**Background**

Many owners of electric cars with a Type 2 inlet already have a blue 16 A single-phase socket in the garage or on an outside wall. They want a portable Mode 2 charger: a cable set with its control and protection built in. It lives on the wall at home and goes along on trips.

**Goals**

- Charge without a time limit at 16 A, 230 V, 50 Hz.
- Show the current and the state; let the user change the current and the start delay.
- Reach an inlet 3.5 m from the control unit.
- Park the connector and all the lead off the ground, with the parking place 0.9 to 1.2 m up. One hand frees the connector, with 60 N at most and within 45 mm of travel.
- The control unit comes off the wall without tools. An electrician can replace either cable with hand tools.

**Constraints**

- Volume: 30,000 a year. Works cost: €90 at most, cables included.
- Control unit: at most 300 x 135 x 70 mm. Complete set: at most 3.5 kg.
- Vehicle side: IEC 62196-2 Type 2 inlet, with pins of 6 and 3 mm and a groove 64.5 mm across for the connector's shroud. The car locks the connector with its own pin.
- Mains side: IEC 60309 socket, 16 A, 3 pole, opening downwards 0.4 m above the control unit.
- Wall fixing: 4.2 mm screws in plugs.
- Pilot signal to IEC 61851-1. Trips at 30 mA AC and 6 mA smooth DC, to IEC 62752.
- Control unit IP54, mated connector IP44, -25 to +50 °C.
- Loads: 160 N pull on either cable; 150 N downwards on the grip of the parked connector; 50 N on the stored lead's support.
- Control unit and connector may be left on the drive: a car wheel puts 5000 N on them, about 0.22 MPa under the tyre.

The designer's answer:

**What the wheel, the rain and the 16 A ask for**

Three demands shape this product. It carries 16 A for hours in a closed case. It must survive a car wheel. And it hangs outdoors, yet an electrician has to be able to open it.

I start with the cable. With 2.5 mm² cores, live and neutral together lose 2 x 0.0178 / 2.5 x 16² = 3.6 W per metre. With 1.5 mm² it would be 6.1 W, and part of the lead may still lie in turns on its hook while charging. I take 2.5 mm². The vehicle lead is then 15 mm across and the supply cord 11 mm. Copper and jacket come to about 0.27 kg/m, so 4.3 m of lead weighs 1.2 kg, a third of the allowance.

**A closed box, stiff enough for a tyre**

The box loses about 7 W. Vents would cool it but work against IP54. A closed case has roughly 0.1 m² of surface; at 7 to 8 W/m²K it runs about 10 K over the air, so it stays closed and needs no fins. A cast aluminium case would spread heat better, but 3 mm walls over that surface weigh 0.8 kg against 0.35 kg in plastic, and the metal would need earthing. I choose PC-ABS V0, injection moulded in two halves that part at 46 mm from the wall.

The contents set the size. The power board is 80 x 184 mm, with a cable anchor beyond each end. Above it lies the display board. The case comes to 267 x 120 x 60 mm; the lower grommet and the bezel bring it to 268 x 120 x 60.5.

A plain 3 mm lid fails under the wheel: across 85 mm, even with built-in edges, 0.22 x 85² / 12 / 1.5 gives 88 MPa, against about 55 for the material. So fourteen ribs, 11 mm deep, cross the lid. Two long walls in the rear shell stop 0.1 mm short of the seam and prop the middle nine. At the widest spacing between plain ribs I get about 43 MPa as a simply supported beam. The ribs beside the display opening and the unpropped ones near the ends may carry more: the one below the opening bears 30 mm of lid against 18.5, some 70 MPa if its neighbour takes no share. They need a closer sum before release, thicker ribs if it passes 55, and then the test. Sixteen low ribs stiffen the rear floor for a box lying on its face. There I estimate 47 MPa between the long walls, with the ribs' ends held fast, which leaves little; the end ribs may carry more, and if they pass 55, ribs must be added beyond them.

Welding the halves would seal them cheaply, but would end any cable replacement. I use six M3 screws from behind into brass inserts. A tongue squeezes a 2.4 mm silicone gasket to 1.9 mm, a fifth, until the rims meet. The screw wells are open to the weather, so each screw gets an O-ring. The three wall keyholes pierce the floor, and caps welded inside shut them off. The box lifts 7 mm and comes away.

**Current through the box**

The power cores of both cables end in ring lugs under M4 screws on stamped brass terminals; the pilot core has its own connector on the board. Live and neutral terminals stand 8 mm apart, with a fin of the rear shell rising through the board between them. Insulated copper staples 2.5 mm thick carry both poles through one fluxgate sensor, and live alone through a current transformer. A relay in each pole, part of the board's circuit that the program leaves out, opens on a fault. The pilot's 26.7% duty tells the car 16 A.

The keys are two springs that sense a finger through the closed face, so they need no holes. The LCD, the sensors, the mains plug and the fasteners are bought.

**Holding 160 N on a smooth jacket**

The grommets only seal. In the box, a saddle with three teeth presses each jacket into cradles on the rear shell; together they bite 2 mm. One saddle shape serves both cables, which saves a tool. It is PA6-GF30 V0, which creeps less under a lasting squeeze than an unfilled plastic.

The handle has no room for a saddle. A brass ferrule, crimped on the lead, bears on a shoulder in a gland body held between the handle shells. A nut squeezes an EPDM bush onto the jacket to seal it. In the connector the earth core gets 40 mm of length against 37 for the others, so it lets go last.

**The face that meets the car**

The standard fixes the nose: 63 mm shroud, flat on top, seven tubes. I mould it in PA6-GF30 V0 for the heat of the contacts, with draft arranged so that well and tubes have their nominal size where they are tightest. The earth socket's mouth lies 10 mm behind the rim, live and neutral 13, the pilots 18. Earth therefore makes first, and the pilots break first, so the car drops its load before the power contacts part.

The sockets could be a spring copper alloy. The cost aim speaks for brass C260 turned from bar and silver plated, with a bent stainless hoop round each power socket's fingers to keep up the grip. Each socket's collar is trapped between nose and retainer and carries an O-ring.

**A handle that can lie on the drive**

The handle is two PC-ABS shells that part in the middle plane. The tail points 28° down, so that the lead leaves towards the ground.

An empty shell would not take the wheel. With 5000 N over 150 mm and a mean radius of 20 mm, the ring moment is 0.318 x 33 x 20 = 210 N·mm per mm, or 140 MPa in a 3 mm wall. Nine bulkheads across each shell carry the load instead and butt at the seam. If the seam gapes, bulkheads 1.5 mm thick there would see 60 to 80 MPa locally, more than the material's 55. So I make them 2.5 mm thick at the seam, which brings it down to 1.5 / 2.5 of that, 36 to 48 MPa. The first also squeezes the rubber boot onto the nose. Ribbed TPE pads are moulded onto the shells for grip.

**Parking**

One moulding holds the connector and the lead. Separate pieces would need a second tool and more wall screws. ASA suits it, since it stands in the sun and carries no live parts. Box and handle hang there too, so their PC-ABS needs a UV-stabilised grade, still to be chosen. The nose sits 34 mm deep in a cup. Below it, a hook takes the lead in three turns.

A push of 150 N at the grip, 155 mm from the wall, makes 23 N·m. Taken about the plate's lower edge, that pulls about 200 N on each of the two upper wall screws. A sprung barb drops into the nose's upper lock slot. Its arm is 9 mm wide, about 1.7 mm thick and 16 mm long; moved 0.8 mm it presses with about 4 N, which its 45° face turns into some 8 N of pull.

**Order of assembly**

Nut, bush, gland body, ferrule and boot go on the lead first, because they cannot pass the nose later. Sockets are crimped in the open and pushed into the nose, and the slotted retainer slips over the cores. Boot, left shell, gland, right shell, screws and nut follow. In the box, caps, grommets and power board go into the rear shell, then the cables and saddles. The lid is built up with its display, plugged in and screwed down.

**Check against the brief**

- 16 A without limit: to be tested, with the case closed, spare lead in turns on the hook and +50 °C outside.
- Display and settings: to be tested with the firmware; an LCD, three lamps and two keys are there for it.
- Reach of 3.5 m: met, about 4.2 m of free lead.
- Parking off the ground: met; the lowest loop hangs 0.47 m below the holster's centre, so 0.43 m clear at the lowest mounting.
- Release: 34 mm of travel for 45 allowed, met. Force to be tested; about 8 N is light, and play in the cup lowers it, while friction there under the weight of connector and lead, not counted yet, adds to it.
- Removal and cable replacement: met at the box, by keyholes, six case screws, screw terminals and the pilot's connector. Not shown at the vehicle connector: its crimped ferrule and sockets call for hand crimping tools or a ready-made spare lead, still to be specified.
- Size: met, 268 x 120 x 60.5 mm for 300 x 135 x 70.
- Mass: to be weighed.
- Cost: not costed; a priced parts list has to show the €90. Brass sockets, the shared saddle and the one-piece holster serve it.
- Volume: met by the choice of processes, as moulded, stamped and turned pieces suit 30,000 a year.
- Type 2 inlet: to be tested. The shroud is 63 mm for the 64.5 mm groove. The positions of lock slots and contacts along the axis are my estimates, to be checked with the standard's gauges.
- Mains socket: met; the bought plug fits, and cord and plug together reach 0.47 m above the box, where 0.4 is asked.
- Wall fixing: met, with 4.2 mm screws.
- Pilot and trip levels: to be tested.
- IP54, IP44 and the temperature range: to be tested.
- 160 N on the cables: to be tested, as the grip depends on the jacket.
- 150 N on the parked grip: to be tested. I estimate 31 MPa in the cup's lip against 45 for ASA.
- 50 N on the hook: to be tested; the lead itself weighs about 12 N.
- Wheel: to be tested, and the main risk. I estimate under 30 MPa in the handle's bulkheads, but 36 to 48 locally where they butt if the seam gapes, against the material's 55. Their roots are about as thick as the wall and may leave sink marks on the handle. The lid's rib below the display may reach 70, so its closer sum comes before the test. Lid and floor may sag about 1.6 mm. Three posts on the floor then bend the power board, and the strain on its solder joints has to be worked out.

design.py (build123d, millimetres) builds the pieces and their assembly, and ends with product, the parts list, where each made piece names the folder of its shop programs. Its other words: bodies: what moves as one, the first standing still; joins: how the copies of a body hold; joints: a tree, each at 0 in the pose drawn; holds_by: the pair that keeps a setting, or hand, or load; stops: copies that meet at the end of a range; followers: pushed along until they touch; order: each copy with the way it comes from, and how far; show: about six seconds of the product at work; stands: false if it is held, hung or bolted down; mounted: what a wall, door or bench holds; comes_out: pulls right out; in_place: wound, tied or threaded where it sits; limbs: a latch, tab or flap that bends as part of its piece; yearly: how many are made in a year; spec: the ratings, loads, sizes and flows of such a product; tools: tool points with their payload; harnesses: wires and cables with their ends, holds and runs, cut to length. Part 1 of 2:

FILE: design.py
"""Portable 16 A Mode 2 EV charger: control box, type 2 connector and wall holster."""
from functools import cache
from math import atan2, cos, degrees, dist, pi, radians, sin, tan

from build123d import *

# Pieces are drawn as seen on the wall: x to the right, y up, z out of the wall.
HOLSTER = Pos(0, 0, 315) * Rot(90, 0, 0)  # z = 0 is the box's lower grommet; the floor is about 0.7 m lower
BOX = HOLSTER * Pos(340.5, -180.5)
ON = (Align.CENTER, Align.CENTER, Align.MIN)
CUT, FLIP = Mode.SUBTRACT, Rot(180, 0, 0)
WALL, RIB, DRAFT = 3, 1.4, 0.6
PILOT_HOLE, CLEAR_HOLE, BOSS_D, PILOT_DEPTH = 2.3, 3.2, 6.4, 8.4  # for 2.9 tapping screws
CORD_D, LEAD_D = 11, 15

# Control box. Half widths are at the top, the waist and the bottom.
BOX_HALF, FACE_HALF = (49, 60, 53.5), (41, 44.5, 44)
BOX_END, END_BOW, WAIST_Y, BOX_CORNER = 133.5, 3, (19, -44), 7
SEAM_Z, SHOULDER_Z, FACE_Z, BACK_TAPER = 46, 52, 60, 3
GROOVE, GROOVE_DEPTH, RIM = (1.4, 3.4), 3.4, 4.8  # in from the outline
TONGUE_IN, TONGUE_H, GASKET, GASKET_H, GASKET_NIBS = 1.6, 1.5, (1.75, 3.05), 2.4, 32
CASE_SCREWS = [(side * x, y) for x, y in ((36.5, 119), (46.5, -12), (40, -119)) for side in (-1, 1)]
CASE_SEAT_Z, CASE_WELL_D = SEAM_Z - 4, 6.4
SEAL_CORD, SEAL_GAP, SCREW_SEAL, SEAL_POCKET = 1.5, 2, 4, 1.15  # O-rings
INNER_WALL_X, RIB_Y = 42.5, (-79, -57, -35, 11, 41, 70)
FLOOR_RIBS, FLOOR_RIB_TOP = (*RIB_Y, -68, -46, -24, -12, 0, 21, 31, 50, 58, 79), 8
LID_RIBS = (*range(-109, -18, 15), 3, 11.5, 63.5, *range(70, 110, 13))
KEYHOLES, KEYHOLE_DROP, KEYHOLE_RING, KEYHOLE_TOP = [(-24, 103), (24, 103), (0, -103)], 7, (17, 20.5), 8.5
WELD_RIDGE = 0.4
ENTRIES = [(1, 14, CORD_D), (-1, 34, LEAD_D)]  # which end, distance from the wall, cable
GROMMET_WALL, GROMMET_LIP, CLAMP_Y, STRIP_Y = 2, 2, 119, 103
CLAMP, CLAMP_T, CLAMP_H, CLAMP_RISE, CLAMP_PITCH, CLAMP_PILOT = (39, 12), 3.5, 9.5, 4.5, 31, 10.5
TOOTH_H, TOOTH_PITCH, CLAMP_BITE = 0.8, 3.2, 1  # teeth and outer cradle each bite this deep, a sixth of the cable's section in all

# Display
DISPLAY_Y, BEZEL, BEZEL_T, SCREEN = 37.5, (61, 46), 1.5, (46, 25)
LAMPS, LAMP = [(x, 18) for x in (-16, 0, 16)], (7.5, 3.8)
EYE, EYE_D = (0, -17.7), 5.4  # the light sensor that dims the display
RECESS_Z, LEDGE_Z, WINDOW_T = FACE_Z - 3, FACE_Z - 5, 2
LCD, LCD_PINS = (52, 29, 9.5), [(-23, 2.54 * (1.5 - k)) for k in range(4)]
KEYS, SPRING_D, SPRING_WIRE = [(-27, -11), (27, -11)], 9.5, 0.8

# Boards
BOARD_T, PIN_HOLE = 1.6, 1
DISPLAY_BOARD, DISPLAY_BOARD_Y, DISPLAY_BOARD_Z = (78, 88), 23, 42.5
DISPLAY_TOP = DISPLAY_BOARD_Z + BOARD_T
SPRING_LENGTH = FACE_Z - WALL - DISPLAY_TOP
DISPLAY_SCREWS = [(x, y) for y in (3, 62) for x in (-35, 35)]
POWER_BOARD, POWER_TOP = (80, 184), 12
POWER_SCREWS = [(x, y) for y in (-85, 85) for x in (-35, 35)]
POWER_RESTS = [(-2, y) for y in (-58, 0, 58)]
POLE_X, TERMINAL_Y = {"L": -31, "N": -11, "PE": 29}, 69
TERMINALS = [(x, end * TERMINAL_Y) for end in (1, -1) for x in POLE_X.values()]
TERMINAL_W, TERMINAL_SPAN, TERMINAL_H, TERMINAL_T, TERMINAL_TAP, COLLAR_H, LUG_T = 12, 14, 7, 1.2, 4, 1.3, 0.8
BARRIERS = [((POLE_X["L"] + POLE_X["N"]) / 2, end * (TERMINAL_Y + 4)) for end in (1, -1)]
BARRIER, BARRIER_SLOT, BARRIER_TOP = (1.8, 24), (2, 26.5), POWER_TOP + TERMINAL_H + 6
LEG_W, LEG_LENGTH, LEG_PITCH, LEG_HOLE = 1.8, 3, (5.6, TERMINAL_SPAN - TERMINAL_T), 2.4
LEAK_RING, LOAD_RING = (-21, 15), (POLE_X["L"], 50)
LEAK_PINS, LOAD_PINS = [(x, 16) for x in (-4.5, -1.5, 1.5, 4.5)], [(x, -12.5) for x in (-3, 3)]
LINKS = [((POLE_X[pole], LOAD_RING[1]), (LEAK_RING[0] + x, LEAK_RING[1])) for pole, x in (("L", -3.8), ("N", 3.8))]
LINK_D, LINK_H, LINK_BEND, LINK_SPAN, LINK_HOLE = 2.5, 17, 5, dist(*LINKS[0]), 2.7
DISPLAY_NETS = ["GND", "+5V", "SDA", "SCL", "KEY_TIME", "KEY_AMPS", "LED_CHARGE", "LED_FAULT", "LIGHT", "GND"]
DISPLAY_LEAD_X, DISPLAY_LEAD_Y = (18, 14), (-41, 0)  # its sockets on the power board and on the display board

# Holster
PLATE, PLATE_T, CUP_D, CUP_STEP, CUP_LIP_D, CUP_H, CUP_FLOOR = 84, 10, 71, 29, 68.5, 37.5, 3.5
HOOK_W, HOOK_HEEL, HOOK_KNEE, HOOK_TIP = 40, (-130, 0), (-129, 51), [(-94, 89), (-87.5, 83)]  # y, z
HOOK_THROAT = [(-120, 47.5), (-119.5, PLATE_T)]
HOOK_POCKETS, POCKET_W = (-12, 0, 12), 10
WALL_SCREWS = [(-15, 9), (15, 9), (0, -17)]

# IEC 62196-2 type 2 female, z from its rim; the places of lock slots and contacts along z are estimates
NOSE = HOLSTER * Pos(0, 0, CUP_FLOOR)
NOSE_D, NOSE_FLAT, WELL_D, WELL_FLAT, WELL_DEPTH, TUBE_Z = 63, 24.5, 51.8, 18.9, 35.5, 8
FACE_CHAMFER = 0.8  # leads the well and the tubes into the inlet
DETENT_W, DETENT_T, DETENT_BARB, DETENT_PLAY, DETENT_Y = 9, (2, 1.4), 1.1, 0.3, NOSE_FLAT + 0.1  # in the holster
POWER = dict(pin=6, tube=13.8, room=8.8, body=8, grip=5.8, depth=25, slit=17, neck=26, seat=6, collar=10.2, groove=8, barrel=4.5, wire=2.6, slot=3.9)
PILOT = dict(pin=3, tube=9.3, room=5, body=4.6, grip=2.85, depth=14, slit=12, neck=14, seat=13, collar=6.1, groove=4, barrel=3, wire=1.3, slot=2)
# x, y, the socket's mouth, its kind: earth meets its pin first, the pilots last.
# Looking into the connector, flat up, N and CP lie left, L1 and PP right; the car's inlet is the mirror image.
SOCKETS = {"L": (-16, 0, 13, POWER), "N": (16, 0, 13, POWER), "PE": (0, 0, 10, POWER), "CP": (8, 11.2, 18, PILOT), "PP": (-8, 11.2, 18, PILOT)}
EMPTY_TUBES = [(-8, -13.9), (8, -13.9)]
SOCKET_BARREL, SOCKET_LAND, SOCKET_RELIEF, WIRE_DEPTH, SLIT_W, LEAD_IN = 12, 3, 0.3, 7, 0.6, 0.3
HOOP, HOOP_ARC, HOOP_SEAT, HOOP_GROOVE = (0.4, 2), 330, 7.4, (0.8, 3)  # the spring round a power socket's fingers
LOCK_Z, LOCK, LOCK_DEPTH = 18, (10, 6), 6.5
FLANGE_D, FLANGE_Z, NECK_D, NECK_BORE, NECK_END, TRAP_D, END_WALL, FRONT_WALL = 68, 39.5, 47, 43.6, 63, 52, 2.5, 3.5
TRAP_Z = FLANGE_Z + FRONT_WALL + 0.1
RETAINER_Z, RETAINER_T, RETAINER_SCREWS = 47, 2.5, [(0, 16.6), (-9, -13), (9, -13)]
RESISTOR_D, RESISTOR_SPAN = 2.4, dist(SOCKETS["PP"][:2], (0, 0))
BOOT_WALL, BOOT_LIP, BOOT_Z, BOOT_BORE, GRIP_BORE = 2.5, 2, 55, NECK_D - 0.6, LEAD_D - 0.8
BOOT_INSIDE = [(BOOT_BORE, BOOT_Z), (BOOT_BORE, NECK_END), (NECK_BORE, NECK_END), (NECK_BORE, 66), (GRIP_BORE, 91), (GRIP_BORE, 99)]
TIE_Z, TIE_W = 93, 3.6

# Handle: oval sections by their top (y, z), their bottom (y, z) and their width
TAIL, TAIL_D = Pos(0, -25, 188) * Rot(28, 0, 0), 44
HANDLE_Z = CUP_FLOOR + FLANGE_Z
SECTIONS = [((FLANGE_D / 2, HANDLE_Z), (-FLANGE_D / 2, HANDLE_Z), FLANGE_D), ((33.5, 54), (-34, 54), 67), ((32.5, 67), (-33.5, 67), 65),
            ((32, 80), (-31.5, 80), 61), ((31.5, 93), (-27, 91), 55), ((30.5, 106), (-20, 101), 47), ((28.5, 121), (-17, 112), 41),
            ((25, 138), (-18, 124), 38), ((19, 155), (-20.5, 137), 37), ((11.5, 171), (-26, 151), 38), ((3, 185), (-34, 164), 40.5),
            (*(tuple((TAIL * Pos(0, side * TAIL_D / 2)).position)[1:] for side in (1, -1)), TAIL_D)]
ACROSS = Rot(0, 90, 0)
# place, height of the head's seat over the seam
FRONT_SCREWS = [(Pos(0, y, 53.5) * ACROSS, 11) for y in (27.8, -28.2)]
TAIL_SCREWS = [(TAIL * Pos(0, y, -7) * ACROSS, 5.5) for y in (15.7, -15.7)]
PAD_OUTLINE = [(-4, 157.5), (-7.5, 153), (-7, 142), (-4.5, 118), (-3.5, 104), (1, 94), (8.5, 89.5), (16, 90), (21.5, 95), (23, 108.5), (20.5, 120), (16.5, 131.5), (11.5, 141.5), (5.5, 150.5)]
PAD_PROUD, PAD_SUNK, PAD_MIDDLE, PAD_PITCH, PAD_GROOVES = 0.5, 1, 121, 6, 9
PAD_KEYS, KEY_D, SPRUE_D, SPRUE_STUB = [(9, 97.5), (8, 112), (6, 126), (2, 140)], 3.2, 1.6, 2.5
NUB, NUB_D, NUB_W = (-34, 60), 7, 3
# bulkheads that bear a car's wheel: y and z of the opening for boot or lead, and its diameter; the first squeezes the boot by a fifth
BULKHEADS = [(0, CUP_FLOOR + BOOT_Z + BOOT_LIP + 1.8, NECK_D + 1.6 * BOOT_WALL),
             (0, 75, 45), (0, 82, 37), (0, 90, 28), (0, 105, 18), (-1, 119, 19), (-3, 133, 19), (-6.5, 147, 19), (-11, 160, 19)]
NUT_D, NUT_END_D, NUT_LENGTH, NUT_MOUTH, NUT_FLUTES, FLUTE_R = 47, 37, 32, 24, 6, 50
THREAD_D, THREAD_PITCH, THREAD_LENGTH, NUT_SHELF = 38, 1.5, 13, 26  # M38 x 1.5
GLAND_HEX, GLAND_BORE, GLAND_IN, GLAND_OUT, BUSH_D = 21, LEAD_D + 0.8, -15, 19, 22
FERRULE_D, FERRULE_BORE, FERRULE_LENGTH, CRIMP_D, CRIMP_BORE = 18, 16, 10, 15.8, 13.5
PLUG = BOX * Pos(0, 520, 27) * Rot(-90, 0, 0)  # the mains plug in its wall socket


def widening(length):
    """What draft adds to a diameter over this length."""
    return 2 * abs(length) * tan(radians(DRAFT))


def post(d, root, tip, mode=Mode.ADD):
    """A drafted boss or cored hole along z, d across at its tip."""
    radii = [(d + widening(tip - root)) / 2, d / 2]
    with Locations((0, 0, min(root, tip))):
        Cone(*(radii if tip > root else radii[::-1]), abs(tip - root), align=ON, mode=mode)


def rod(d, z0, z1, mode=Mode.ADD):
    with Locations((0, 0, z0)):
        Cylinder(d / 2, z1 - z0, align=ON, mode=mode)


def turned(*profile):
    """A round body from (diameter, z) corners."""
    with BuildPart() as body:
        with BuildSketch(Plane.XZ):
            Polygon(*[(d / 2, z) for d, z in profile], align=None)
        revolve(axis=Axis.Z)
    return body.part


def block(width, height, z0, z1, draft=DRAFT):
    """A rib or pocket that narrows from z0 to z1."""
    with BuildPart() as body:
        with BuildSketch(Plane.XY.offset(z0)):
            Rectangle(width, height)
        extrude(amount=z1 - z0, taper=draft)
    return body.part


# ---------------------------------------------------------------- control box
def outline(inset, z, halves=BOX_HALF):
    top, waist, bottom = (half - inset for half in halves)
    end = BOX_END - inset
    with BuildSketch(Plane.XY.offset(z)) as sketch:
        with BuildLine():
            Polyline((top, end - END_BOW), *[(waist, y) for y in WAIST_Y], (bottom, END_BOW - end))
            mirror(about=Plane.YZ)
            ThreePointArc((top, end - END_BOW), (0, end), (-top, end - END_BOW))
            ThreePointArc((bottom, END_BOW - end), (0, -end), (-bottom, END_BOW - end))
        make_face()
        corners = sketch.vertices().sort_by(Axis.Y)
        fillet(corners[:2] + corners[-2:], max(BOX_CORNER - inset, 2))
    return sketch.sketch.face()


def box_body(*levels):
    return Solid.make_loft([outline(*level).outer_wire() for level in levels], ruled=True)


def seam_band(outer, inner, z, height):
    return Solid.extrude(Face(outline(outer, z).outer_wire(), [outline(inner, z).outer_wire()]), (0, 0, height))


def entry(end, z):
    """The middle of an end wall where a cable passes, z pointing out."""
    return Pos(0, end * (BOX_END - WALL / 2 - BACK_TAPER * (1 - z / SEAM_Z)), z) * Rot(-90 * end, 0, 0)


CLAMPS = [(0, end * CLAMP_Y, z + d / 2 - CLAMP_BITE - CLAMP_RISE) for end, z, d in ENTRIES]
INNER_WALLS, INNER_WALL_LENGTH = [(side * INNER_WALL_X, (RIB_Y[0] + RIB_Y[-1]) / 2) for side in (-1, 1)], RIB_Y[-1] - RIB_Y[0] + 4


def make_rear_shell():
    with BuildPart() as inside:
        with Locations(INNER_WALLS):  # they prop the lid's ribs under a car's wheel
            add(block(RIB + 1, INNER_WALL_LENGTH, 1, SEAM_Z - 0.1))
        with Locations([(side * (INNER_WALL_X + 10), y) for side in (-1, 1) for y in RIB_Y]):
            add(block(20, RIB + 0.8, 1, SEAM_Z - 4))
        with Locations([(0, y) for y in FLOOR_RIBS]):  # they bear the wheel when the box lies on its face
            add(block(2 * BOX_HALF[1], RIB + 0.8, 1, FLOOR_RIB_TOP))
        with Locations(BARRIERS):  # they rise through the board between the live and neutral lugs
            add(block(*BARRIER, 1, BARRIER_TOP))
        with Locations([(x + (9 if x > 0 else -9), y) for x, y in CASE_SCREWS]):
            add(block(12, RIB + 0.8, 1, SEAM_Z - 4))
        with Locations(CASE_SCREWS):
            post(CASE_WELL_D + 3.6, 1, SEAM_Z)
        with Locations(POWER_SCREWS):
            post(BOSS_D, 1, POWER_TOP - BOARD_T)
        with Locations(POWER_RESTS):
            post(2.5, 1, POWER_TOP - BOARD_T)
        with Locations(KEYHOLES):
            post(KEYHOLE_RING[1], 1, KEYHOLE_TOP)
            post(KEYHOLE_RING[0], KEYHOLE_TOP, 1, CUT)
        for (end, z, d), (_, y, seat) in zip(ENTRIES, CLAMPS):
            with Locations((0, y)):
                with GridLocations(0, 2 * TOOTH_PITCH, 1, 2):  # two cradles, each as wide as its cable
                    add(block(CLAMP_PITCH, RIB + 1, 1, seat - 1))
                with GridLocations(CLAMP_PITCH, 0, 2, 1):
                    post(BOSS_D, 1, seat)
                    with Locations((0, end * 8)):  # webs that take the cable's pull to the end wall
                        add(block(RIB + 0.8, 16, 1, seat - 1))
            for way, bite in ((end, CLAMP_BITE), (-end, 0)):
                with BuildSketch(Plane.XZ.offset(-y - way * TOOTH_PITCH)), Locations((0, z + d / 2 + bite)):
                    SlotCenterToCenter(d, d, rotation=90)
                extrude(amount=RIB, both=True, mode=CUT)
        add(box_body((BACK_TAPER + 1, 0), (1, SEAM_Z)), mode=Mode.INTERSECT)
    with BuildPart() as shell:
        add(box_body((BACK_TAPER, 0), (0, SEAM_Z)))
        fillet(shell.edges().group_by(Axis.Z)[0], 2.5)
        add(box_body((WALL + BACK_TAPER * (1 - WALL / SEAM_Z), WALL), (WALL, SEAM_Z)), mode=CUT)
        add(seam_band(TONGUE_IN, WALL, SEAM_Z, TONGUE_H))
        add(inside.part)
        with Locations(CASE_SCREWS):
            post(CASE_WELL_D, 0, CASE_SEAT_Z, CUT)
            rod(3.4, CASE_SEAT_Z, SEAM_Z, CUT)
            rod(SCREW_SEAL + 2 * SEAL_CORD + 0.2, SEAM_Z - SEAL_POCKET, SEAM_Z, CUT)
        with Locations([(x, y, POWER_TOP - BOARD_T) for x, y in POWER_SCREWS]):
            rod(PILOT_HOLE, -PILOT_DEPTH, 0, CUT)
        for _, y, seat in CLAMPS:
            with Locations((0, y)), GridLocations(CLAMP_PITCH, 0, 2, 1):
                post(PILOT_HOLE - 0.1, seat, seat - CLAMP_PILOT, CUT)
                if seat > CLAMP_PILOT + WALL:  # tall bosses are cored from the back
                    post(BOSS_D - 2.6, 0, seat - CLAMP_PILOT - END_WALL, CUT)
        for end, z, d in ENTRIES:
            with Locations(entry(end, z)):
                rod(d + 2 * GROMMET_WALL, -WALL, WALL, CUT)
        with BuildSketch():
            with Locations(KEYHOLES):
                SlotCenterToCenter(KEYHOLE_DROP, 4.4, rotation=90)
                with Locations((0, -KEYHOLE_DROP / 2)):
                    Circle(4.4)
        extrude(amount=WALL, mode=CUT)
    return shell.part


def make_front_shell():
    ceiling = FACE_Z - WALL
    with BuildPart() as room:  # with bosses for the inserts, and ribs that bear a car's wheel
        add(box_body((RIM, SEAM_Z), (RIM + 0.1, SHOULDER_Z - 1), (RIM + 0.2, ceiling, [half + WALL for half in FACE_HALF])))
        with Locations(CASE_SCREWS):
            post(8.5, FACE_Z, SEAM_Z, CUT)
        with Locations([(0, y) for y in LID_RIBS]):
            add(block(2 * BOX_HALF[1], RIB + 0.5, FACE_Z, SEAM_Z), mode=CUT)
        with Locations(INNER_WALLS):
            add(block(RIB + 0.5, INNER_WALL_LENGTH, FACE_Z, SEAM_Z), mode=CUT)
    with BuildPart() as shell:
        add(box_body((0, SEAM_Z), (0.2, SHOULDER_Z), (0.8, FACE_Z, FACE_HALF)))
        fillet(shell.edges().filter_by_position(Axis.Z, SHOULDER_Z - 0.1, SHOULDER_Z + 0.1), 4)
        fillet(shell.edges().group_by(Axis.Z)[-1], 1.5)
        add(room.part, mode=CUT)
        add(seam_band(*GROOVE, SEAM_Z, GROOVE_DEPTH), mode=CUT)
        with Locations(CASE_SCREWS):
            post(3.85, SEAM_Z, SEAM_Z + 8.5, CUT)
        with BuildSketch(Plane((0, DISPLAY_Y, LEDGE_Z))):
            RectangleRounded(BEZEL[0] + 5, BEZEL[1] + 5, 2)
        extrude(amount=ceiling - LEDGE_Z)
        with Locations(DISPLAY_SCREWS):
            post(BOSS_D, ceiling + 0.1, DISPLAY_TOP)
            rod(PILOT_HOLE, DISPLAY_TOP, DISPLAY_TOP + PILOT_DEPTH, CUT)
        with BuildSketch(Plane((0, DISPLAY_Y, RECESS_Z))):
            RectangleRounded(BEZEL[0] + 0.4, BEZEL[1] + 0.4, 1)
        extrude(amount=FACE_Z - RECESS_Z, mode=CUT)
        with BuildSketch(Plane((0, DISPLAY_Y, LEDGE_Z))):
            Rectangle(LCD[0] + 0.8, LCD[1] + 0.8)
            with Locations([(x, y - 1) for x, y in LAMPS]):
                Rectangle(LAMP[0] + 0.4, LAMP[1] + 2.4)
            with Locations((EYE[0], EYE[1] + 2)):
                SlotCenterToCenter(4, EYE_D, rotation=90)
        extrude(amount=RECESS_Z - LEDGE_Z, mode=CUT)
    return shell.part


def make_gasket():  # drawn free; the tongue squeezes it by a fifth, and nibs keep it upright in the lid's groove
    middle = outline(sum(GROOVE) / 2, 0).outer_wire()
    with BuildPart() as gasket:
        add(seam_band(*GASKET, 0, GASKET_H))
        with Locations([middle @ ((k + 0.5) / GASKET_NIBS) for k in range(GASKET_NIBS)]):
            rod(GROOVE[1] - GROOVE[0] + 0.3, GASKET_H / 2, GASKET_H)
    return gasket.part


def make_keyhole_cap():  # shuts a keyhole off from the inside; its ridge melts into the shell in the ultrasonic weld
    bore, outside = KEYHOLE_RING
    ridge = [((bore + outside) / 2 + 2 * k * WELD_RIDGE, (abs(k) - 1) * WELD_RIDGE) for k in (-1, 0, 1)]
    return turned((0, 0), (bore - 2.6, 0), (bore - 2.5, -1), (bore - 0.2, -1), (bore - 0.1, 0), *ridge, (outside, 0), (outside - 0.1, 1.5), (0, 1.5))


def make_grommet(cable):
    hole, half = cable + 2 * GROMMET_WALL, WALL / 2
    waist, lip = hole + 1, hole + 2 * GROMMET_LIP
    return turned((cable, -half - 3), (hole - 1, -half - 3), (lip, -half - 1.5), (lip, -half), (waist, -half),
                  (waist, half), (lip, half), (lip, half + 1.8), (cable, half + 1.8))


def make_cord_grommet():
    return make_grommet(CORD_D)


def make_lead_grommet():
    return make_grommet(LEAD_D)


def make_cable_clamp():  # an insulating saddle whose three teeth press the jacket into the cradles
    bore, reach = LEAD_D + 2 * TOOTH_H, CLAMP[1]
    cable = Pos(0, 0, CLAMP_RISE - LEAD_D / 2) * Rot(90, 0, 0)
    teeth = [(d, k * TOOTH_PITCH + z) for k in (-1, 0, 1) for d, z in ((bore, -0.9), (LEAD_D, -0.4), (LEAD_D, 0.4), (bore, 0.9))]
    with BuildPart() as channel:
        add(block(2 * CLAMP[0], CLAMP[1] - 5, CLAMP_H, CLAMP_T))
        add(cable * make_ring(0, bore + 2 * WALL, -reach, reach), mode=CUT)
    with BuildPart() as clamp:
        add(block(*CLAMP, 0, CLAMP_H))
        add([channel.part, cable * turned((0, -reach), (bore, -reach), *teeth, (bore, reach), (0, reach))], mode=CUT)
        with GridLocations(CLAMP_PITCH, 0, 2, 1):
            post(CLEAR_HOLE, CLAMP_T, 0, CUT)
    return clamp.part


def make_bezel():
    with BuildPart() as bezel:
        with BuildSketch():
            RectangleRounded(*BEZEL, 0.8)
            RectangleRounded(*SCREEN, 0.5, mode=CUT)
            with Locations(LAMPS):
                RectangleRounded(*LAMP, 0.4, mode=CUT)
            with Locations(EYE):
                Circle(EYE_D / 2, mode=CUT)
        extrude(amount=BEZEL_T)
    return bezel.part


def make_window():
    with BuildPart() as window:
        with BuildSketch():
            RectangleRounded(*BEZEL, 0.8)
        extrude(amount=WINDOW_T)
    return window.part


def make_light_guide():
    """A frame round the LCD with three lamp pipes and the sensor's pipe; z = 0 lies on the ledge."""
    up, down, frame = RECESS_Z - LEDGE_Z - 0.1, DISPLAY_TOP + 1.6 - LEDGE_Z, -2
    with BuildPart() as guide:
        with BuildSketch():
            RectangleRounded(BEZEL[0], BEZEL[1] + 1, 4)
            Rectangle(LCD[0] + 0.6, LCD[1] + 0.6, mode=CUT)
        extrude(amount=frame)
        for root, tip in ((0, up), (frame, down)):
            with Locations(LAMPS):
                add(block(*LAMP, root, tip))
            with Locations(EYE):
                post(EYE_D - 0.6, root, tip)
    return guide.part


def make_display_board():
    with BuildPart() as board:
        with BuildSketch():
            with Locations((0, DISPLAY_BOARD_Y)):
                Rectangle(*DISPLAY_BOARD)
            with Locations(DISPLAY_SCREWS):
                Circle(CLEAR_HOLE / 2, mode=CUT)
            with Locations((0, DISPLAY_Y)), Locations(LCD_PINS):
                Circle(PIN_HOLE / 2, mode=CUT)
        extrude(amount=BOARD_T)
    return board.part


def make_touch_spring():  # the room of a coil that is a key's electrode, pressed on the inside of the face
    with BuildPart() as spring:
        rod(SPRING_D, 0, SPRING_LENGTH)
        rod(SPRING_D - 2 * SPRING_WIRE, 0, SPRING_LENGTH, CUT)
    return spring.part


def make_power_board():
    with BuildPart() as board:
        with BuildSketch():
            Rectangle(*POWER_BOARD)
            with Locations(POWER_SCREWS):
                Circle(CLEAR_HOLE / 2, mode=CUT)
            with Locations(TERMINALS), GridLocations(*LEG_PITCH, 2, 2):
                Circle(LEG_HOLE / 2, mode=CUT)
            with Locations(BARRIERS):
                SlotOverall(*BARRIER_SLOT[::-1], rotation=90, mode=CUT)
            with Locations([foot for link in LINKS for foot in link]):
                Circle(LINK_HOLE / 2, mode=CUT)
            for ring, pins in ((LEAK_RING, LEAK_PINS), (LOAD_RING, LOAD_PINS)):
                with Locations(ring), Locations(pins):
                    Circle(PIN_HOLE / 2, mode=CUT)
        extrude(amount=BOARD_T)
    return board.part


def make_terminal():  # a bridge with a collar tapped M4, for a ring lug
    with BuildPart() as terminal:
        with BuildSketch(Plane.YZ):
            RectangleRounded(TERMINAL_SPAN, 2 * TERMINAL_H, 2 * TERMINAL_T)
            RectangleRounded(TERMINAL_SPAN - 2 * TERMINAL_T, 2 * (TERMINAL_H - TERMINAL_T), TERMINAL_T, mode=CUT)
        extrude(amount=TERMINAL_W / 2, both=True)
        split(bisect_by=Plane.XY)
        with Locations((0, 0, -LEG_LENGTH)), GridLocations(*LEG_PITCH, 2, 2):
            Box(LEG_W, TERMINAL_T, LEG_LENGTH, align=ON)
        rod(TERMINAL_TAP + TERMINAL_T, TERMINAL_H - TERMINAL_T - COLLAR_H, TERMINAL_H)
        rod(TERMINAL_TAP, 0, TERMINAL_H, CUT)
    return terminal.part


def make_link():  # carries one pole through the sensing rings
    with BuildPart() as link:
        with BuildLine(Plane.XZ):
            FilletPolyline((0, -LEG_LENGTH), (0, LINK_H), (LINK_SPAN, LINK_H), (LINK_SPAN, -LEG_LENGTH), radius=LINK_BEND)
        with BuildSketch(Plane.XY.offset(-LEG_LENGTH)):
            Circle(LINK_D / 2)
        sweep()
    return link.part


# ---------------------------------------------------------------- holster
def make_holster():
    barb_z = CUP_FLOOR + LOCK_Z - LOCK[1] / 2 + DETENT_PLAY
    slope = (HOOK_TIP[0][0] - HOOK_KNEE[0]) / (HOOK_TIP[0][1] - HOOK_KNEE[1])
    with BuildPart() as tip_pockets:  # core the tip out from its back
        z0, z1 = HOOK_KNEE[1], HOOK_TIP[1][1] - 1.5
        with Locations([Pos(x, HOOK_TIP[1][0], (z0 + z1) / 2) * Rot(90, 0, 0) for x in HOOK_POCKETS]):
            add(block(POCKET_W, z1 - z0, 0, 42))
        split(bisect_by=Plane((0, *HOOK_KNEE), z_dir=(0, 1, -slope)).offset(WALL))
    with BuildPart() as hollow:
        add(block(PLATE - 2 * WALL, PLATE - 2 * WALL, 0, PLATE_T - WALL))
        post(CUP_D - 1.5, PLATE_T, 0, CUT)
        with GridLocations(HOOK_POCKETS[2], 0, 4, 1):
            add(block(2.2, PLATE, PLATE_T, 0), mode=CUT)
    with BuildPart() as holster:
        with BuildSketch(Plane.YZ):
            Polygon((0, 0), HOOK_HEEL, HOOK_KNEE, *HOOK_TIP, *HOOK_THROAT, (0, PLATE_T), align=None)
        extrude(amount=HOOK_W, both=True)
        add(block(HOOK_W, 400, 0, 100), mode=Mode.INTERSECT)
        add(block(PLATE, PLATE, 0, PLATE_T))
        fillet(holster.edges().filter_by(lambda e: e.center().Z > 1), 0.6)
        post(CUP_D, PLATE_T, CUP_STEP)
        post(CUP_LIP_D, CUP_STEP, CUP_H)
        fillet([e for e in holster.edges().filter_by(GeomType.CIRCLE) if min(abs(2 * e.radius - d) for d in (CUP_D, CUP_LIP_D)) < 0.01], 0.8)
        add([hollow.part, tip_pockets.part], mode=CUT)
        stem_top, stem_end = -PLATE / 2, HOOK_THROAT[1][0] + 1
        with Locations([(x, (stem_top + stem_end) / 2) for x in HOOK_POCKETS]):
            add(block(POCKET_W, stem_top - stem_end, 0, PLATE_T - WALL), mode=CUT)
        with Locations([(x, (HOOK_HEEL[0] + HOOK_THROAT[1][0]) / 2) for x in HOOK_POCKETS]):
            add(block(POCKET_W, 5, 0, HOOK_KNEE[1] + 1), mode=CUT)
        with Locations([(x, HOOK_HEEL[0]) for x in HOOK_POCKETS]):  # the tip's pockets drain along the arm and down the wall
            add(block(4, 8, 0, 2), mode=CUT)
        post(NOSE_D - 0.2, CUP_H, CUP_FLOOR, CUT)
        with Locations([(x, NOSE_FLAT + 3.7) for x in (-14, -8, 8, 14)]):  # ribs over the nose's flat
            add(block(2.4, 7.5, CUP_FLOOR, CUP_STEP - 2))
        with BuildSketch(Plane.YZ):  # the detent that drops into the nose's upper lock recess
            root = (DETENT_Y + DETENT_T[0], CUP_FLOOR)
            arm = Polygon((DETENT_Y, 1), (root[0] + 2, CUP_FLOOR), root, (DETENT_Y + DETENT_T[1], barb_z + 4.5), (DETENT_Y + 0.3, barb_z + 4.5),
                          (DETENT_Y - DETENT_BARB, barb_z + 1.6), (DETENT_Y - DETENT_BARB, barb_z + 0.8), (DETENT_Y - 0.2, barb_z - 0.1), (DETENT_Y, CUP_FLOOR), align=None)
            fillet(arm.vertices().sort_by_distance(root)[0], 1.2)
        extrude(amount=DETENT_W / 2, both=True)
        with Locations((0, DETENT_Y - 1.5)):
            Box(DETENT_W, 3, CUP_FLOOR, align=ON, mode=CUT)
        with Locations(WALL_SCREWS):
            rod(4.5, 0, CUP_FLOOR, CUT)
    return holster.part


# ---------------------------------------------------------------- vehicle connector
def flat_topped(d, flat, z0, z1):
    """The type 2 outline, narrowing from z0 to z1."""
    with BuildPart() as body:
        post(d - widening(z1 - z0), z0, z1)
        with Locations((0, flat - d)):
            add(block(2 * d, 2 * d, z0, z1), mode=Mode.INTERSECT)
    return body.part


LOCKS = [Pos(0, 0, LOCK_Z) * Rot(0, 0, turn) * Pos(0, out) * Rot(90, 0, 0) for turn, out in ((0, NOSE_FLAT), (90, NOSE_D / 2), (-90, NOSE_D / 2))]


def contact_tube(d):
    tip = d - widening(WELL_DEPTH - TUBE_Z)
    return turned((0, TUBE_Z), (tip - 2 * FACE_CHAMFER, TUBE_Z), (tip, TUBE_Z + FACE_CHAMFER), (d, WELL_DEPTH), (0, WELL_DEPTH))


def make_nose():
    """Well and tubes have the standard's sizes where their draft leaves them tightest."""
    with BuildPart() as nose:
        add(flat_topped(NOSE_D, NOSE_FLAT, WELL_DEPTH, 0))
        chamfer(nose.edges().group_by(Axis.Z)[0], 1.2)
        add(flat_topped(WELL_D + widening(WELL_DEPTH), WELL_FLAT + widening(WELL_DEPTH) / 2, 0, WELL_DEPTH), mode=CUT)
        chamfer(nose.faces().sort_by(Axis.Z)[0].inner_wires().edges(), FACE_CHAMFER)
        with Locations(LOCKS):
            add(block(*LOCK, 0, LOCK_DEPTH, 2), mode=CUT)
        post(FLANGE_D, FLANGE_Z, WELL_DEPTH)
        post(NECK_D, FLANGE_Z, NECK_END)
        rod(TRAP_D, TRAP_Z, TRAP_Z + END_WALL)
        with Locations((0, 0, FLANGE_Z)):  # keys against turning in the handle
            Box(4, TRAP_D - 1, TRAP_Z - FLANGE_Z, align=ON)
        post(NECK_BORE, NECK_END, FLANGE_Z, CUT)
        with Locations(RETAINER_SCREWS):
            post(BOSS_D, FLANGE_Z, RETAINER_Z)
            rod(PILOT_HOLE, RETAINER_Z - PILOT_DEPTH, RETAINER_Z, CUT)
        with Locations(EMPTY_TUBES):
            add(contact_tube(POWER["tube"]))
            post(POWER["pin"] + 0.6, TUBE_Z, WELL_DEPTH + 1, CUT)
        for x, y, mouth, s in SOCKETS.values():
            with Locations((x, y)):
                add(contact_tube(s["tube"]))
                post(s["collar"] + 3.2, FLANGE_Z, RETAINER_Z)
                rod(s["pin"] + 0.6, TUBE_Z, RETAINER_Z, CUT)
                post(s["room"], mouth + s["neck"], TUBE_Z + 1.7, CUT)
                post(s["collar"] + 0.2, RETAINER_Z, mouth + s["neck"], CUT)
                add(turned((0, RETAINER_Z - 1.5), (s["collar"] + 0.2, RETAINER_Z - 1.5), (s["collar"] + 1.2, RETAINER_Z), (0, RETAINER_Z)), mode=CUT)  # leads the O-ring in
    return nose.part


def socket_outside(s):
    """(diameter, z) from the mouth to the end of the wire barrel."""
    back = s["neck"] + s["seat"]
    end = back + SOCKET_BARREL
    return [(s["body"] - 0.4, 0), (s["body"], 0.2), (s["body"], s["neck"]), (s["collar"], s["neck"]), (s["collar"], back), (s["barrel"], back), (s["barrel"], end - 0.2), (s["barrel"] - 0.4, end)]


def make_socket(s):
    """Four fingers whose land is smaller than the pin, a collar with a seal groove, and a crimp barrel."""
    outside = socket_outside(s)
    end, relief, seal = outside[-1][1], s["pin"] + SOCKET_RELIEF, s["neck"] + (s["seat"] - SEAL_GAP) / 2
    with BuildPart() as socket:
        add(turned(*outside, (s["wire"], end), (s["wire"], end - WIRE_DEPTH), (0, end - WIRE_DEPTH), (0, s["depth"]), (relief, s["depth"]),
                   (relief, SOCKET_LAND), (s["grip"], SOCKET_LAND), (s["grip"], LEAD_IN), (s["grip"] + 2 * LEAD_IN, 0)))
        rod(s["collar"] + 1, seal, seal + SEAL_GAP, CUT)
        rod(s["groove"], seal, seal + SEAL_GAP)
        if s is POWER:
            add(make_ring(HOOP_SEAT, s["collar"], *HOOP_GROOVE), mode=CUT)
        with PolarLocations(0, 2, angular_range=180):
            Box(s["collar"], SLIT_W, s["slit"], align=ON, mode=CUT)
    return socket.part


def make_power_socket():
    return make_socket(POWER)


def make_pilot_socket():
    return make_socket(PILOT)


def make_contact_spring():  # a stainless hoop, bent tighter than it sits, that keeps the fingers on the pin
    with BuildPart() as hoop:
        with BuildSketch(Plane.XZ), Locations(((HOOP_SEAT + HOOP[0]) / 2, 0)):
            Rectangle(*HOOP)
        revolve(axis=Axis.Z, revolution_arc=HOOP_ARC)
    return hoop.part


def make_retainer():  # its slots go over the cores, whose sockets are crimped on beforehand
    top = RETAINER_Z + RETAINER_T
    with BuildPart() as retainer:
        post(NECK_BORE - 0.4, RETAINER_Z, top)
        for name, (x, y, mouth, s) in SOCKETS.items():
            collar = mouth + s["neck"] + s["seat"]
            with Locations(toward((x, y), (0, -1) if name == "PE" else (2 * x, 2 * y))):
                post(min(s["collar"] - 0.3, s["barrel"] + 4), RETAINER_Z, collar)
                if name in ("L", "N"):  # sleeves round the live barrels
                    post(s["barrel"] + 3.6, top, top + 6)
                post(s["barrel"] + 0.4, top + 6, collar, CUT)
                if name != "PP":
                    with Locations((NECK_BORE / 2, 0)):
                        add(block(NECK_BORE, s["slot"] + widening(top + 6 - collar), top + 6, collar), mode=CUT)
        with Locations(toward((0, 0), SOCKETS["PP"]) * Pos(RESISTOR_SPAN / 2, 0)):  # lets the coding resistor through
            add(block(RESISTOR_SPAN, RESISTOR_D + 0.8, top, FLANGE_Z), mode=CUT)
        with Locations(RETAINER_SCREWS):
            rod(CLEAR_HOLE, RETAINER_Z, top, CUT)
    return retainer.part


def make_boot():  # the handle's first bulkhead squeezes its cuff onto the nose, behind a lip; a tie closes its narrow end
    cuff = BOOT_BORE + 2 * BOOT_WALL
    return turned(*BOOT_INSIDE, *[(d + 2 * BOOT_WALL, z) for d, z in BOOT_INSIDE[:2:-1]], (cuff, NECK_END), (cuff, BOOT_Z + BOOT_LIP),
                  (cuff + 2 * BOOT_LIP, BOOT_Z + BOOT_LIP), (cuff + 2 * BOOT_LIP, BOOT_Z))


@cache
def handle_body(inset):
    wires = []
    for top, bottom, width in SECTIONS:
        top, bottom = Vector(0, *top), Vector(0, *bottom)
        up, side = (top - bottom) / 2 - (top - bottom).normalized() * inset, Vector(inset - width / 2, 0, 0)
        points = [(top + bottom) / 2 + side * cos(k * pi / 8) + up * sin(k * pi / 8) for k in range(16)]
        wires.append(Wire([Edge.make_spline(points, periodic=True, parameters=list(range(17)))]))
    return Solid.make_loft(wires)


def handle_lip(outer, inner, height):
    """The lap along the handle's seam, between the screw bosses."""
    faces = [handle_body(inset).split(Plane.YZ).faces().sort_by(Axis.X)[0] for inset in (outer, inner)]
    with BuildPart() as lip:
        extrude(faces[0], height, dir=(1, 0, 0))
        split(bisect_by=Plane.XY.offset(HANDLE_Z + 16 - height))
        split(bisect_by=Plane(TAIL).offset(GLAND_IN - 5 + height), keep=Keep.BOTTOM)
        extrude(faces[1], 2 * height, both=True, mode=CUT)
    return lip.part


def pad_prism():
    with BuildPart() as prism:
        with BuildSketch(Plane.YZ.offset(5)):
            with BuildLine():
                Spline(PAD_OUTLINE, periodic=True)
            make_face()
        extrude(amount=FLANGE_D / 2, dir=(1, 0, 0))
    return prism.part


@cache
def pad_room():
    """All that lies over the floor of a pad's recess."""
    with BuildPart() as room:
        add(pad_prism())
        add(handle_body(PAD_SUNK), mode=CUT)
        fillet(room.faces().filter_by(GeomType.BSPLINE).edges(), PAD_SUNK / 2)
    return room.part


def key_places():
    """On the inside of the right shell's wall, z pointing out."""
    return [Pos(max(p.X for p, _ in handle_body(WALL).find_intersection_points(Axis((0, y, z), (1, 0, 0)))), y, z) * ACROSS for y, z in PAD_KEYS]


def pad_keys():
    """Holes through the wall, countersunk from inside, that the pad's melt fills."""
    return [place * turned((0, -1.5), (KEY_D + 2, -1.5), (KEY_D, 1.2), (KEY_D, WALL), (0, WALL)) for place in key_places()]


def trim_ends(front, tail):
    split(bisect_by=Plane(Pos(0, 0, HANDLE_Z + front) * Rot(0, -DRAFT, 0)))
    split(bisect_by=Plane(TAIL * Pos(0, 0, -tail) * Rot(0, DRAFT, 0)), keep=Keep.BOTTOM)


@cache
def half_handle(screw_heads):
    with BuildPart() as room:
        add(handle_body(WALL))
        trim_ends(FRONT_WALL - 0.25, END_WALL - 0.25)
        for y, z, opening in BULKHEADS:
            with Locations((0, y, z)):
                add(ACROSS * block(RIB + 1.8, 2 * FLANGE_D, FLANGE_D / 2, -1), mode=CUT)  # 2.5 thick at the seam
                rod(opening, -WALL, WALL)
        with Locations(TAIL * Pos(0, 0, GLAND_IN - 1.2) * ACROSS):  # the rib behind the ferrule
            add(block(2.2, TAIL_D, TAIL_D / 2, -1), mode=CUT)
        for place, seat in FRONT_SCREWS + TAIL_SCREWS:
            with Locations(place):
                post(BOSS_D, FLANGE_D / 2, -1, CUT)
                if screw_heads:
                    post(BOSS_D + 2, FLANGE_D / 2, seat - 2, CUT)
    with BuildPart() as shell:
        add(handle_body(0))
        split(bisect_by=Plane.YZ)
        trim_ends(0.02, 0.02)
        with Locations(Pos(0, *NUB) * ACROSS):
            post(NUB_D, 0, NUB_W / 2)
        add(room.part, mode=CUT)
        add(pad_room(), mode=CUT)
        rod(NECK_D + 0.6, HANDLE_Z, HANDLE_Z + FRONT_WALL + 1, CUT)
        with Locations((0, 0, HANDLE_Z)):
            Box(4.2, TRAP_D - 0.5, FRONT_WALL, align=ON, mode=CUT)
        with BuildSketch(Plane(TAIL)):
            RegularPolygon(GLAND_HEX / 2 + 0.1, 6, major_radius=False, rotation=30)
        extrude(amount=-WALL, mode=CUT)
        with Locations(TAIL):
            rod(GLAND_BORE + 0.4, GLAND_IN - 3, GLAND_IN, CUT)
        add(pad_keys(), mode=CUT)
    return shell.part


def make_right_shell():
    with BuildPart() as shell:
        add(half_handle(True))
        add(handle_lip(WALL / 2, WALL + 0.5, 1.7), mode=CUT)
        for place, seat in FRONT_SCREWS + TAIL_SCREWS:
            with Locations(place):
                post(CLEAR_HOLE, 0, seat, CUT)
                post(5.8, FLANGE_D / 2, seat, CUT)
    return shell.part


def make_left_shell():
    with BuildPart() as shell:
        add(half_handle(False).mirror(Plane.YZ))
        add(handle_lip(WALL / 2 + 0.15, WALL - 0.1, 1.5))
        with Locations([place for place, _ in FRONT_SCREWS + TAIL_SCREWS]):
            post(PILOT_HOLE - 0.1, 0, -PILOT_DEPTH - 0.6, CUT)
    return shell.part


def pad_grooves():
    with BuildPart() as grooves:
        with Locations(Pos(0, 0, PAD_MIDDLE) * ACROSS), GridLocations(PAD_PITCH, 0, PAD_GROOVES, 1):
            Box(1.4, FLANGE_D, FLANGE_D / 2, align=ON)
    return grooves.part


@cache
def make_right_pad():  # moulded onto the shell
    with BuildPart() as pad:
        add(pad_room())
        add(handle_body(-PAD_PROUD), mode=Mode.INTERSECT)
        add(pad_grooves() - handle_body(0), mode=CUT)
        add([key - handle_body(WALL) for key in pad_keys()])
        with Locations(key_places()[-1]):  # the sprue's stub
            rod(SPRUE_D, -SPRUE_STUB, 1)
    return pad.part


def make_left_pad():
    return make_right_pad().mirror(Plane.YZ)


def make_gland_body():
    shoulder = GLAND_IN + FERRULE_LENGTH
    with BuildPart() as gland:
        add(turned((0, 0), (GLAND_HEX - 2, 0), (THREAD_D, 0.4), (THREAD_D, THREAD_LENGTH - 1), (0, THREAD_LENGTH - 1)))
        post(THREAD_D - 6, THREAD_LENGTH, END_WALL, CUT)
        post(BUSH_D + 4, END_WALL, GLAND_OUT)
        with BuildSketch(Plane.XY.offset(1)):
            RegularPolygon(GLAND_HEX / 2, 6, major_radius=False, rotation=30)
        extrude(amount=shoulder - 1)
        rod(GLAND_HEX + 4, shoulder, -END_WALL - 0.1)
        rod(FERRULE_D + 4, GLAND_IN, shoulder)
        post(FERRULE_D + 0.2, GLAND_IN, shoulder, CUT)
        post(GLAND_BORE, END_WALL, shoulder, CUT)
        post(BUSH_D, GLAND_OUT, END_WALL, CUT)
    return gland.part


def make_bush():  # the nut's cone squeezes it onto the jacket
    return turned((GRIP_BORE, END_WALL), (BUSH_D, END_WALL), (BUSH_D, NUT_SHELF - 2.2), (LEAD_D + 2.5, NUT_SHELF), (GRIP_BORE, NUT_SHELF))


def make_ferrule():  # crimped on the jacket, it takes the lead's pull into the gland body
    outside, inside = ([(d, 0), (d, 2), (waist, 3.5), (waist, FERRULE_LENGTH - 3.5), (d, FERRULE_LENGTH - 2), (d, FERRULE_LENGTH)]
                       for d, waist in ((FERRULE_D, CRIMP_D), (FERRULE_BORE, CRIMP_BORE)))
    return turned(*outside, *inside[::-1])


def make_tail_nut():
    with BuildPart() as nut:
        with BuildSketch(Plane.XZ) as side:
            with BuildLine():
                flank = SagittaArc((NUT_D / 2, 0), (NUT_END_D / 2, NUT_LENGTH), -0.5)
                Polyline(flank @ 1, (0, NUT_LENGTH), (0, 0), flank @ 0)
            make_face()
            fillet(side.vertices().group_by(Axis.Y)[-1].sort_by(Axis.X)[-1], 4.5)
        revolve(axis=Axis.Z)
        with PolarLocations(NUT_D / 2, NUT_FLUTES), Locations(Pos(-2.6, 0) * Rot(0, -1.5, 0) * Pos(FLUTE_R, 0)):
            Cylinder(FLUTE_R, 2 * NUT_LENGTH, mode=CUT)
        add(turned((0, 0), (THREAD_D, 0), (THREAD_D, THREAD_LENGTH), (NUT_END_D - 4.5, NUT_LENGTH - WALL), (NUT_MOUTH + 4.5, NUT_LENGTH - WALL), (BUSH_D + 5, NUT_SHELF - 4.5), (BUSH_D + 1, NUT_SHELF - 4.5),
                   (LEAD_D + 2, NUT_SHELF - 1.5), (LEAD_D + 2, NUT_SHELF), (NUT_MOUTH, NUT_SHELF), (NUT_MOUTH + 1, NUT_LENGTH), (0, NUT_LENGTH)), mode=CUT)
    return nut.part


# ---------------------------------------------------------------- bought parts
def make_screw(d, length, head, height):
    with BuildPart() as screw:
        rod(head, 0, height)
        fillet(screw.edges().sort_by(Axis.Z)[-1], height / 2)
        rod(d, -length, 0)
        with Locations((0, 0, height)), PolarLocations(0, 2, angular_range=180):
            Box(head / 2, d / 4, height, mode=CUT)
    return screw.part


def make_ring(bore, outside, z0, z1):
    return turned((bore, z0), (outside, z0), (outside, z1), (bore, z1))


def make_seal(bore):
    with BuildPart() as seal:
        Torus((bore + SEAL_CORD) / 2, SEAL_CORD / 2)
    return seal.part


def make_lcd():
    with BuildPart() as lcd:
        Box(*LCD, align=ON)
        with Locations(LCD_PINS):
            rod(0.8, -LEG_LENGTH, 0)
    return lcd.part


def make_transformer(outside, bore, height, pins):
    reach = pins[0][1] * 1.12
    with BuildPart() as transformer:
        rod(outside, 0, height)
        with Locations((0, reach / 2)):
            Box(2 * pins[-1][0] + 4, abs(reach), height / 2, align=ON)
        rod(bore, 0, height, CUT)
        with Locations(pins):
            rod(0.8, -LEG_LENGTH, 0)
    return transformer.part


def make_resistor():
    """One leg, ending in an eye, is crimped beside the earth core, at the origin, and the other, doubled over, in the PP socket."""
    earth, pp = (mouth + socket_outside(s)[-1][1] for _, _, mouth, s in (SOCKETS["PE"], SOCKETS["PP"]))
    x0, x1, top, eye = POWER["wire"] / 2 - 0.4, POWER["barrel"] / 2 + 1, pp + 2.5, earth - WIRE_DEPTH + 0.5
    with BuildPart() as resistor:
        with BuildLine(Plane.XZ):
            FilletPolyline((x0, eye), (x0, earth + 0.6), (x1, earth + 0.6), (x1, top), (RESISTOR_SPAN, top), (RESISTOR_SPAN, pp), radius=0.6)
        with BuildSketch(Plane((x0, 0, eye))):
            Circle(0.3)
        sweep()
        add(make_ring(POWER["wire"] - 1.2, POWER["wire"], eye - 0.3, eye + 0.3))
        with Locations((RESISTOR_SPAN, 0)):
            rod(PILOT["wire"], pp - 5, pp)
        with Locations(Pos((x1 + RESISTOR_SPAN) / 2, 0, top) * ACROSS):
            Cylinder(RESISTOR_D / 2, 6.3)
    return resistor.part


def make_boot_tie():
    bore = GRIP_BORE + 2 * BOOT_WALL - 0.4
    with BuildPart() as tie:
        rod(bore + 2.4, 0, TIE_W)
        with Locations((0, bore / 2 + 2.2, TIE_W / 2)):
            Box(5, 4, 5)
        rod(bore, 0, TIE_W, CUT)
    return tie.part


def make_mains_plug():  # IEC 60309, CEE 16 A 2P+E
    with BuildPart() as plug:
        add(turned((0, 0), (20, 0), (26, 18), (34, 20), (46, 55), (48, 78), (54, 80), (54, 85), (43.5, 85), (43.5, 122), (37.9, 122), (37.9, 85), (0, 85)))
        for turn, d in ((90, 7), (210, 5), (330, 5)):
            with PolarLocations(17.5 / 2, 1, turn):
                rod(d, 85, 121)
        with Locations((0, 43.5 / 2 + 1.25, 110)):
            Box(6, 4.5, 12, align=ON)
    return plug.part


def toward(a, b):
    return Pos(*a) * Rot(0, 0, degrees(atan2(b[1] - a[1], b[0] - a[0])))

ON_BOARD, ON_DISPLAY, ON_TAIL = BOX * Pos(0, 0, POWER_TOP), BOX * Pos(0, DISPLAY_Y), HOLSTER * TAIL

if __name__ == "__main__":
    tapping, wall_screw = make_screw(2.9, 9.5, 5.5, 2.4), make_screw(4.2, 32, 8, 3.5)
    front_screw, tail_screw = make_screw(2.9, 19, 5.5, 2.4), make_screw(2.9, 13, 5.5, 2.4)
    case_screw, lug_screw = make_screw(3, 8, 5.6, 2.4), make_screw(4, 6, 8, 3.1)
    insert, washer = make_ring(3, 4, -5, 0), make_ring(4.3, 9, 0, 0.5)
    cap, clamp, spring, terminal, link = make_keyhole_cap(), make_cable_clamp(), make_touch_spring(), make_terminal(), make_link()
    power_socket, pilot_socket, hoop = make_power_socket(), make_pilot_socket(), make_contact_spring()
    power_seal, pilot_seal, screw_seal = make_seal(POWER["groove"]), make_seal(PILOT["groove"]), make_seal(SCREW_SEAL)
    powers, pilots = ([NOSE * Pos(x, y, z) for x, y, z, s in SOCKETS.values() if s is kind] for kind in (POWER, PILOT))
    assembly = Compound(children=[
        BOX * make_rear_shell(),  # Rear shell-1
        BOX * make_front_shell(),  # Front shell-1
        BOX * Pos(0, 0, SEAM_Z + GROOVE_DEPTH - GASKET_H) * make_gasket(),  # Gasket-1
        *[BOX * Pos(x, y, SEAM_Z) * FLIP * insert for x, y in CASE_SCREWS],  # Insert
        *[BOX * Pos(x, y, CASE_SEAT_Z) * FLIP * case_screw for x, y in CASE_SCREWS],  # Case screw
        *[BOX * Pos(x, y, SEAM_Z - SEAL_POCKET / 2) * screw_seal for x, y in CASE_SCREWS],  # Screw seal
        *[BOX * Pos(x, y, KEYHOLE_TOP + WELD_RIDGE) * cap for x, y in KEYHOLES],  # Keyhole cap
        BOX * entry(*ENTRIES[0][:2]) * make_cord_grommet(),  # Cord grommet-1
        BOX * entry(*ENTRIES[1][:2]) * make_lead_grommet(),  # Lead grommet-1
        *[BOX * Pos(*at) * clamp for at in CLAMPS],  # Cable clamp
        *[BOX * Pos(side * CLAMP_PITCH / 2, y, z + CLAMP_T) * tail_screw for _, y, z in CLAMPS for side in (-1, 1)],  # Clamp screw
        ON_DISPLAY * Pos(0, 0, RECESS_Z + WINDOW_T) * make_bezel(),  # Bezel-1
        ON_DISPLAY * Pos(0, 0, RECESS_Z) * make_window(),  # Window-1
        ON_DISPLAY * Pos(0, 0, LEDGE_Z) * make_light_guide(),  # Light guide-1
        ON_DISPLAY * Pos(0, 0, DISPLAY_TOP) * make_lcd(),  # LCD-1
        BOX * Pos(0, 0, DISPLAY_BOARD_Z) * make_display_board(),  # Display board-1
        *[BOX * Pos(x, y, DISPLAY_TOP) * spring for x, y in KEYS],  # Touch spring
        *[BOX * Pos(x, y, DISPLAY_BOARD_Z) * FLIP * tapping for x, y in DISPLAY_SCREWS],  # Display screw
        ON_BOARD * Pos(0, 0, -BOARD_T) * make_power_board(),  # Power board-1
        *[ON_BOARD * Pos(*at) * tapping for at in POWER_SCREWS],  # Board screw
        *[ON_BOARD * Pos(*at) * terminal for at in TERMINALS],  # Terminal
        *[ON_BOARD * Pos(x, y, TERMINAL_H + LUG_T) * washer for x, y in TERMINALS],  # Spring washer
        *[ON_BOARD * Pos(x, y, TERMINAL_H + LUG_T + 0.5) * lug_screw for x, y in TERMINALS],  # Terminal screw
        ON_BOARD * Pos(*LEAK_RING) * make_transformer(28, 12, 13, LEAK_PINS),  # Leakage sensor-1
        ON_BOARD * Pos(*LOAD_RING) * make_transformer(17, 5, 10, LOAD_PINS),  # Load transformer-1
        *[ON_BOARD * toward(*feet) * link for feet in LINKS],  # Link
        PLUG * make_mains_plug(),  # Mains plug-1
        HOLSTER * make_holster(),  # Holster-1
        *[HOLSTER * Pos(x, y, CUP_FLOOR) * wall_screw for x, y in WALL_SCREWS],  # Wall screw
        *[BOX * Pos(x, y + KEYHOLE_DROP / 2, WALL) * wall_screw for x, y in KEYHOLES],  # Wall screw
        NOSE * make_nose(),  # Nose-1
        *[place * power_socket for place in powers],  # Power socket
        *[place * pilot_socket for place in pilots],  # Pilot socket
        *[place * Pos(0, 0, sum(HOOP_GROOVE) / 2) * hoop for place in powers],  # Contact spring
        *[place * Pos(0, 0, POWER["neck"] + POWER["seat"] / 2) * power_seal for place in powers],  # Power seal
        *[place * Pos(0, 0, PILOT["neck"] + PILOT["seat"] / 2) * pilot_seal for place in pilots],  # Pilot seal
        NOSE * make_retainer(),  # Retainer-1
        *[NOSE * Pos(x, y, RETAINER_Z + RETAINER_T) * tapping for x, y in RETAINER_SCREWS],  # Retainer screw
        NOSE * toward((0, 0), SOCKETS["PP"]) * make_resistor(),  # Coding resistor-1
        NOSE * make_boot(),  # Boot-1
        NOSE * Pos(0, 0, TIE_Z) * make_boot_tie(),  # Boot tie-1
        HOLSTER * make_left_shell(),  # Left shell-1
        HOLSTER * make_right_shell(),  # Right shell-1
        HOLSTER * make_left_pad(),  # Left pad-1
        HOLSTER * make_right_pad(),  # Right pad-1
